**Focus ring for a 200 mm plasma etcher**

**Need**
- Chip plants need a replaceable ring round the wafer and chuck of single-wafer etchers. It carries the plasma evenly past the wafer's edge, shields the pedestal, and insulates its live RF from the earthed liner.
- 600 a year, in lots of 50. Works cost under 1,500 US dollars.

**Must fit** (heights above the support face)
- Aluminium chuck and pedestal: 194 mm h7, top at 51.4 ± 0.25 mm.
- Wafer: 200 ± 0.2 mm, 0.725 mm thick.
- Support: flat from 198 to 256 mm diameter, with a shading ridge 3 mm high from 228 to 238 mm. Clear the ridge by 0.5 mm.
- Six keys at 60° spacing, 4 mm high, 122 to 127 mm from the axis. Five are 23.5 mm wide, one 19.5 mm.
- Cover ring: 238.5 mm bore, lower face at 40 mm, centred by our ring. Two opposite tabs, 23 mm wide, lie 90° from the narrow key with undersides at 52.8 mm.
- Room: 280 mm diameter, 60 mm high.

**Duty**
- Fluorocarbon, chlorine, HBr, oxygen and argon plasma, up to 1,500 W.
- Vacuum to 0.00001 mbar; 20 to 120 °C.
- Wet cleaning, then a 150 °C bake off the tool.

**Targets**
- Under 2 kg; fitted by hand without tools, one way round only, and never jamming when held 5° out of level.
- At least 0.1 mm of diametral play on the hot chuck.
- No contact with a centred wafer; guides in one landing 1 mm off centre.
- 200 RF hours before the top loses 0.5 mm. The rim then still stands 0.5 mm above the wafer.
- Metals below 50 ppm; top face Ra 0.2 µm or better.

**Maker**
- A specialist in brittle materials for chip tools. It machines, hot-forms, welds, sinters and coats glass, ceramics and silicon, and buys from the usual stockholders and furnace houses.

## Design

**What the chamber asks for**

Heights are above the support face. The loads are small: the ring's own weight, handling, and uneven heating. Four things govern the design:
- an aluminium chuck that grows inside a ring that hardly does;
- a wafer that overhangs the chuck by 3 mm;
- plasma that erodes the top;
- a technician who lowers a brittle part by hand.

**Decisions**

1. **Fused quartz.** Silicon is a semiconductor and would not insulate the pedestal. Alumina insulates, but at 3.9 g/cm³ this ring's 718 cm³ would weigh 2.8 kg, over the limit. Alumina also takes about 33 MPa for every 10 K of restrained temperature difference, against 0.5 MPa for quartz. Quartz erodes mainly into volatile products in fluorine plasma. Natural quartz of 99.99% silica, ordered with under 20 ppm of metals, meets the purity target, so the cost aim rules out dearer synthetic silica.

2. **One piece.** A thin wear ring on a separate base would save quartz at each change. It would also add a joint that collects polymer and a second height tolerance under the wafer, where the clearance is only tenths of a millimetre. One solid ring avoids both.

3. **A ledge under the wafer.** A ring that merely stands beside the wafer leaves the chuck's edge open to plasma through the gap. So the bore closes in below the overhang, and a ledge at 51 mm covers the gap. With the ledge held to ±0.05 mm, the lowest chuck keeps the wafer 0.10 mm above it and the highest 0.70 mm.

4. **Loose on the chuck.** From 20 to 120 °C the chuck grows 194 × 23 × 10⁻⁶ × 100 = 0.45 mm. The quartz grows 0.01 mm. A snug 0.2 mm of play would be gone at about 66 °C. The bore is therefore 194.6 ± 0.02 mm, which leaves 0.6 − 0.02 − 0.45 + 0.01 = 0.14 mm when hot.

5. **A short centring land.** A land running 34 mm down the chuck would touch on both sides at about 0.6/34 rad, or 1°, and wedge. This one is only 3.5 mm long, from 47 to 50.5 mm. At 1.4° of tilt its high side has already left the chuck. Up to there, tilt uses 194.6(1 − cos 1.4°) + 3.5 sin 1.4° = 0.14 mm of the play. Below the land the bore opens to 199 mm, then 201 mm at the mouth. Three 15° cones lead the ring on.

6. **A pocket with a funnel.** The pocket is 201.4 mm across. With the largest wafer, the ring fully off centre and the tolerances against it, about 0.2 mm remains at the side. Taking a wafer 1 mm off centre in a straight pocket would need about 203 mm and leave a wide gap round every wafer. Instead the top 2 mm flares at 30° from the axis and adds 1.15 mm of capture on the radius. The rim is at 54 mm, so there is height to wear away.

7. **The wall and top.** The cover ring centres on the wall, which is 238 ± 0.02 mm. Its tabs drop into two opposite slots, 24 mm wide and 1.5 mm deep. That leaves 0.5 mm at each side and 0.3 mm underneath. The slots run right across the rim, so a wheel can pass straight through.

8. **A foot that stands on one narrow face.** The lapped seat runs from 204 to 214 mm diameter. Outside it a groove straddles the support's ridge. Its roof rises at 30° from the seat's edge, so it has one internal corner instead of two, and it clears the ridge by 0.9 mm. A 3 mm skirt closes the groove and stops 0.5 mm above the support, so that only the seat bears.

9. **A rounded groove root.** With a sharp corner the groove would reach 9.2 mm and leave 1.3 mm of the 10.5 mm flange above it. An R3 root stops at 7 mm. With the R3 fillet outside, it leaves a neck of 3.7 mm, thicker than the skirt.

10. **Notches for the keys.** The flange is 252 mm across, which puts the skirt's flanks against the keys. Five notches are 24 mm wide and one is 20 mm, so the ring seats one way only. They are 6.5 mm deep, and their R2.5 corners lie inboard of the square keys. The keys are only 4 mm high, so the land has centred the ring before they enter. Bevels of 0.4 mm guide them. The notches also vent the groove.

**Making 600 a year in quartz**

- **Blank:** a slice of cored ingot, 255 mm outside, 191 mm inside and 57 mm high. This leaves at least 1.5 mm of stock on each face. It is the only bought item.
- **Why grinding:** hot pressing needs a mould, and every fit would still have to be ground. Welding a flange to a tube saves quartz but puts a seam at the foot. Neither pays at this volume.
- **Underside:** diamond wheels grind seat, groove and bore. Every step opens downward, so there is no undercut.
- **Top side:** the ring is turned over and held by its seat. Wall, flange and pocket are ground.
- **Notches and slots:** ground at indexed angles. Square edges are broken by 0.3 to 0.5 mm, save the short ones at the slots' ends, and the top's outer edge by 2 mm, because sharp quartz sheds particles. The slots' ends must be broken too before release; the model leaves them sharp.
- **Anneal:** at 1,150 °C with slow cooling, before the fits are finished.
- **Finish:** lap the seat, bore and outside to size. Polish the top to Ra 0.1 µm and the seat, land, wall, pocket and ledge to Ra 0.4 µm. The groove's root stays as ground, which saves time where nothing touches.
- **Clean:** light acid etch, rinse, bake at 150 °C and bag.

**Fitting it in the chamber**

1. Cool, purge and vent. Lift off the cover ring and the old focus ring, then wipe the support.
2. Check the new ring's edges and record its height.
3. Lower it with the narrow notch over the narrow key, level over the last 3.5 mm, until the seat lands.
4. Check that it doesn't rock and that the ledge lies below the chuck's top.
5. Refit the cover ring with its tabs in the slots. Pump down, try a wafer transfer and season the chamber.

**Check against the brief**

- **Mass under 2 kg:** met. 718 cm³ × 2.2 g/cm³ = 1.58 kg.
- **Room:** met, at 252 of 280 mm diameter and 54 of 60 mm high.
- **Hot play of 0.1 mm:** met, 0.14 mm at 120 °C.
- **No jamming at 5°:** met on the chuck alone; missed with the keys. The tilted pedestal needs 194 cos 5° + 47.9 sin 5° = 197.4 mm, and the relieved bore offers 200 mm. The bore is tightest near 1.4°, with over 0.4 mm left. In the last 3.5 mm of travel the keys also hold the foot. A tilt of 1° then moves the land 49 sin 1° = 0.9 mm sideways from the foot. That is enough to use up the 0.3 + 0.25 = 0.55 mm of play and bring land and keys to bear together, so the ring must be kept level there. Before release all six notches must be wider, by an amount to be worked out for every tilt up to 5° and then tested. The narrow one must stay under 23.5 mm, and the top slots may have to widen too, as the ring can then turn further.
- **One way round, no tools:** met. A 23.5 mm key can't enter the 20 mm notch.
- **Ridge clearance of 0.5 mm:** met. The 0.9 mm falls to about 0.75 mm with the ring off centre.
- **Centred wafer untouched:** met, by about 0.2 mm at the side and 0.1 mm underneath.
- **Wafer 1 mm off centre:** met. Capture is 1.37 mm new and about 1.05 mm when worn.
- **Rim 0.5 mm above the wafer when worn:** met round most of the rim, at about 1.05 mm. Missed at the two slots, where the worn floor lies about 0.4 mm below the top of the highest wafer. Before release the slots must stop short of the pocket and leave a full-height rim inside them, which takes slower grinding; their length has to be worked out from the reach of the tabs, which the brief doesn't give. The model doesn't yet have this change or the wider notches: its slots still run right across the rim, and its notches are still 24 and 20 mm wide.
- **Metals and top finish:** specified at under 20 ppm and Ra 0.1 µm; to be confirmed by certificate and measurement.
- **200 RF hours:** to be tested at 1,500 W in the brief's gases.
- **Even plasma at the wafer's edge:** not shown; needs an etch-rate map, new and worn.
- **RF insulation:** met. The wall's 19.5 mm of quartz holds off over 100 kV, far above the etcher's few.
- **Heat, bake and vacuum:** met. Even 130 K fully restrained puts 6.5 MPa on quartz, about an eighth of its handbook strength, and the notches vent the groove.
- **Wet cleaning:** not shown. Hydrofluoric acid thins quartz, so the loss per clean must be measured against the fits.
- **Cost:** not costed. Blank and work for a lot of 50 must be priced against the 1,500 US dollars. Natural quartz, a cold-ground blank without moulds, no coating and an unlapped groove root serve the aim.

**Trade-offs and open points**

- The gap on the chuck shuts at about 150 °C, so the etcher must cut its power before then; the buyer has yet to confirm this.
- When cold, a key with 0.25 mm at each side can touch before the land, which has 0.3 mm.
- At the notches a narrow view past the ridge to the seat remains; the unbroken seat still shields the pedestal.
- Grinding the whole contour level by level is slow, and the thin skirt needs careful handling.

design.py (build123d, millimetres) builds the pieces and their assembly, and ends with product, the parts list, where each made piece names the folder of its shop programs. Its other words: bodies: what moves as one, the first standing still; order: each copy with the way it comes from, and how far; part_of: the larger machine; yearly: how many are made in a year; spec: the ratings, loads, sizes and flows of such a product; tolerances: datums, sizes and fits that matter, by piece.

FILE: design.py
"""Fused quartz focus ring that stands round the chuck of a 200 mm plasma etcher."""
from math import radians, tan

from build123d import *


# Wall and flange
HEIGHT = 54
WALL_D = 238
TOP_CHAMFER = 2
FLANGE_D = 252
FLANGE_H = 10.5
ROOT_R = 3
EDGE_BREAK = 0.5  # sharp edges would chip and shed particles

# Wafer pocket 200: 0.3 to 1.5 larger than the wafer, whose rim overhangs the ledge
WAFER_D = 200
POCKET_PLAY = 1.4  # clears the wafer with the ring off centre by all its play
POCKET_D = WAFER_D + POCKET_PLAY
POCKET_DEPTH = 3
FUNNEL_DEPTH = 2
FUNNEL_ANGLE = 30  # from the axis: a wafer that lands off centre slides in
POCKET_R = 0.3

# A short land centres the ring on the chuck; tilted, it lifts clear before it can wedge
CHUCK_D = WAFER_D - 6  # wafer chuck 200, aluminium, h7
CHUCK_PLAY = 0.6  # the chuck takes up 0.45 of it at its hottest, 120 C
BORE_D = CHUCK_D + CHUCK_PLAY
BORE_Z = 47  # below this the bore is relieved
RELIEF_D = 199
MOUTH_Z = 16  # below this it widens again
MOUTH_D = 201
LEAD_ANGLE = 15  # of the three cones that lead the ring onto the chuck
LEAD_IN = 1

# Groove between seat and skirt, vented by the notches
SEAT_D = 214  # outer edge of the lapped seat, the height datum
GROOVE_ANGLE = 30  # its roof rises from the seat
GROOVE_R = 3  # leaves the flange a neck thicker than its skirt
SKIRT_WALL = 3
SKIRT_LIFT = 0.5  # so that only the seat bears

# Notches
NOTCHES = 6
NOTCH_START = 90
NOTCH_W = 24
INDEX_W = 20  # the rear notch is narrower, so that the ring seats one way only
NOTCH_DEPTH = 6.5
NOTCH_R = 2.5
NOTCH_BREAK = 0.4

# Two opposite slots across the top face
SLOT_W = 24
SLOT_DEPTH = 1.5
SLOT_R = 0.2
SLOT_BREAK = 0.3

LEDGE_Z = HEIGHT - POCKET_DEPTH
SLOT_Z = HEIGHT - SLOT_DEPTH
SKIRT_D = FLANGE_D - 2 * SKIRT_WALL
NOTCH_PLAN = [(NOTCH_START + 360 / NOTCHES * i, NOTCH_W if i else INDEX_W) for i in range(NOTCHES)]  # angle, width


def slope(angle):
    return tan(radians(angle))


def corners(sketch, *points):
    """The sketch's vertices at these (radius, height) points."""
    return [sketch.vertices().sort_by_distance(point)[0] for point in points]


def make_focus_ring():
    bore, relief, mouth, pocket = (d / 2 for d in (BORE_D, RELIEF_D, MOUTH_D, POCKET_D))
    seat, wall, skirt, rim = (d / 2 for d in (SEAT_D, WALL_D, SKIRT_D, FLANGE_D))
    lead, groove_top = slope(LEAD_ANGLE), (skirt, (skirt - seat) * slope(GROOVE_ANGLE))
    with BuildPart() as ring:
        with BuildSketch(Plane.XZ) as profile:
            Polygon(
                (rim, SKIRT_LIFT), (rim, FLANGE_H), (wall, FLANGE_H), (wall, HEIGHT),  # flange and wall
                (pocket + FUNNEL_DEPTH * slope(FUNNEL_ANGLE), HEIGHT), (pocket, HEIGHT - FUNNEL_DEPTH), (pocket, LEDGE_Z),
                (bore, LEDGE_Z), (bore, BORE_Z), (relief, BORE_Z - (relief - bore) / lead),  # ledge and land
                (relief, MOUTH_Z), (mouth, MOUTH_Z - (mouth - relief) / lead), (mouth, LEAD_IN / lead), (mouth + LEAD_IN, 0),
                (seat, 0), groove_top, (skirt, SKIRT_LIFT),  # underside
                align=None,
            )
            chamfer(corners(profile, (wall, HEIGHT)), TOP_CHAMFER)
            chamfer(corners(profile, (bore, LEDGE_Z), (mouth + LEAD_IN, 0), (skirt, SKIRT_LIFT), (rim, SKIRT_LIFT),
                            (rim, FLANGE_H)), EDGE_BREAK)
            fillet(corners(profile, (wall, FLANGE_H)), ROOT_R)
            fillet(corners(profile, (pocket, LEDGE_Z)), POCKET_R)
            fillet(corners(profile, groove_top), GROOVE_R)
        revolve(axis=Axis.Z)

        # Key notches, bevelled all round; the lower bevels lead the keys in
        with BuildSketch():
            for angle, width in NOTCH_PLAN:
                with PolarLocations(rim, 1, angle):
                    RectangleRounded(2 * NOTCH_DEPTH, width, NOTCH_R)
        extrude(amount=FLANGE_H + ROOT_R, mode=Mode.SUBTRACT)
        chamfer(ring.edges(Select.NEW), NOTCH_BREAK)

        # Top slots with upright flanks and broken lips; their ends run out on the two chamfers
        with BuildSketch(Plane.YZ):
            with Locations((0, HEIGHT)):
                RectangleRounded(SLOT_W, 2 * SLOT_DEPTH, SLOT_R)
        extrude(amount=rim, both=True, mode=Mode.SUBTRACT)
        chamfer(ring.edges(Select.NEW).filter_by(Axis.X), SLOT_BREAK)
    return ring.part


if __name__ == "__main__":
    focus_ring = make_focus_ring()
    assembly = Compound(children=[
        Location((0, 0, 0)) * focus_ring,  # Focus ring-1
    ])

# Points on the faces that locate the ring
ON_SEAT = [(MOUTH_D + SEAT_D) / 4, 0, 0]
ON_BORE = [0, BORE_D / 2, (BORE_Z + LEDGE_Z) / 2]
ON_FLANKS = [[round(v, 3) for v in Vector(SKIRT_D / 2 + 1, side * width / 2, FLANGE_H / 2).rotate(Axis.Z, angle)]
             for angle, width in NOTCH_PLAN for side in (-1, 1)]

product = {
    "name": "Quartz etch focus ring",
    "yearly": 600,
    "part_of": "plasma etch chamber for 200 mm wafers",
    # Natural fused quartz of 99.99% silica, ground cold from a slice of cored ingot
    "pieces": {"Focus ring": {"folder": "focus_ring", "material": "quartz glass", "finish": "clear"}},
    "bodies": {"ring": ["Focus ring-1"]},
    "order": [{"put": ["Focus ring-1"]}],
    "tolerances": {"Focus ring": {
        "general": "ISO 2768-mK",
        "datums": [ON_SEAT, ON_BORE, ON_FLANKS[0]],
        "features": [
            {"at": ON_SEAT, "place": 0.01, "ra": 0.4},  # flat within 0.02
            {"at": ON_BORE, "size": [-0.02, 0.02], "position": 0.05, "ra": 0.4},
            {"at": [0, WALL_D / 2, HEIGHT / 2], "size": [-0.02, 0.02], "position": 0.1, "ra": 0.4},
            {"at": [0, POCKET_D / 2, (LEDGE_Z + POCKET_R + HEIGHT - FUNNEL_DEPTH) / 2], "size": [0, 0.1], "position": 0.1, "ra": 0.4},
            {"at": [0, (BORE_D + POCKET_D) / 4, LEDGE_Z], "place": 0.05, "ra": 0.4},
            {"at": [0, (POCKET_D + WALL_D) / 4, HEIGHT], "place": 0.05, "ra": 0.1},
            {"at": [SKIRT_D / 2, 0, FLANGE_H / 4], "size": [-0.2, 0.2], "position": 0.2},
            *[{"at": point, "place": 0.1} for point in ON_FLANKS],
        ],
    }},
    "spec": {
        "size": [FLANGE_D, FLANGE_D, HEIGHT],
        "grams": 1580,
        "wafer": WAFER_D,
        "mates": [["Focus ring-1", "wafer pocket 200", [0, 0, LEDGE_Z], [0, 0, 1]],
                  # To the chamber's own drawing, and no standard
                  *[["Focus ring-1", face] for face in ("centring land", "support seat", "key notches", "cover ring register")]],
        "vacuum": ["Focus ring-1"],
        "wetted": ["Focus ring-1"],
        "meets": ["CF4 plasma", "CHF3 plasma", "O2 plasma", "Cl2", "HBr", "Ar"],
        "mbar": 1e-5,
        "bake_c": 150,  # off the chuck, before it is bagged
        "range_c": [20, 120],
        "celsius": [20, 120],
    },
}
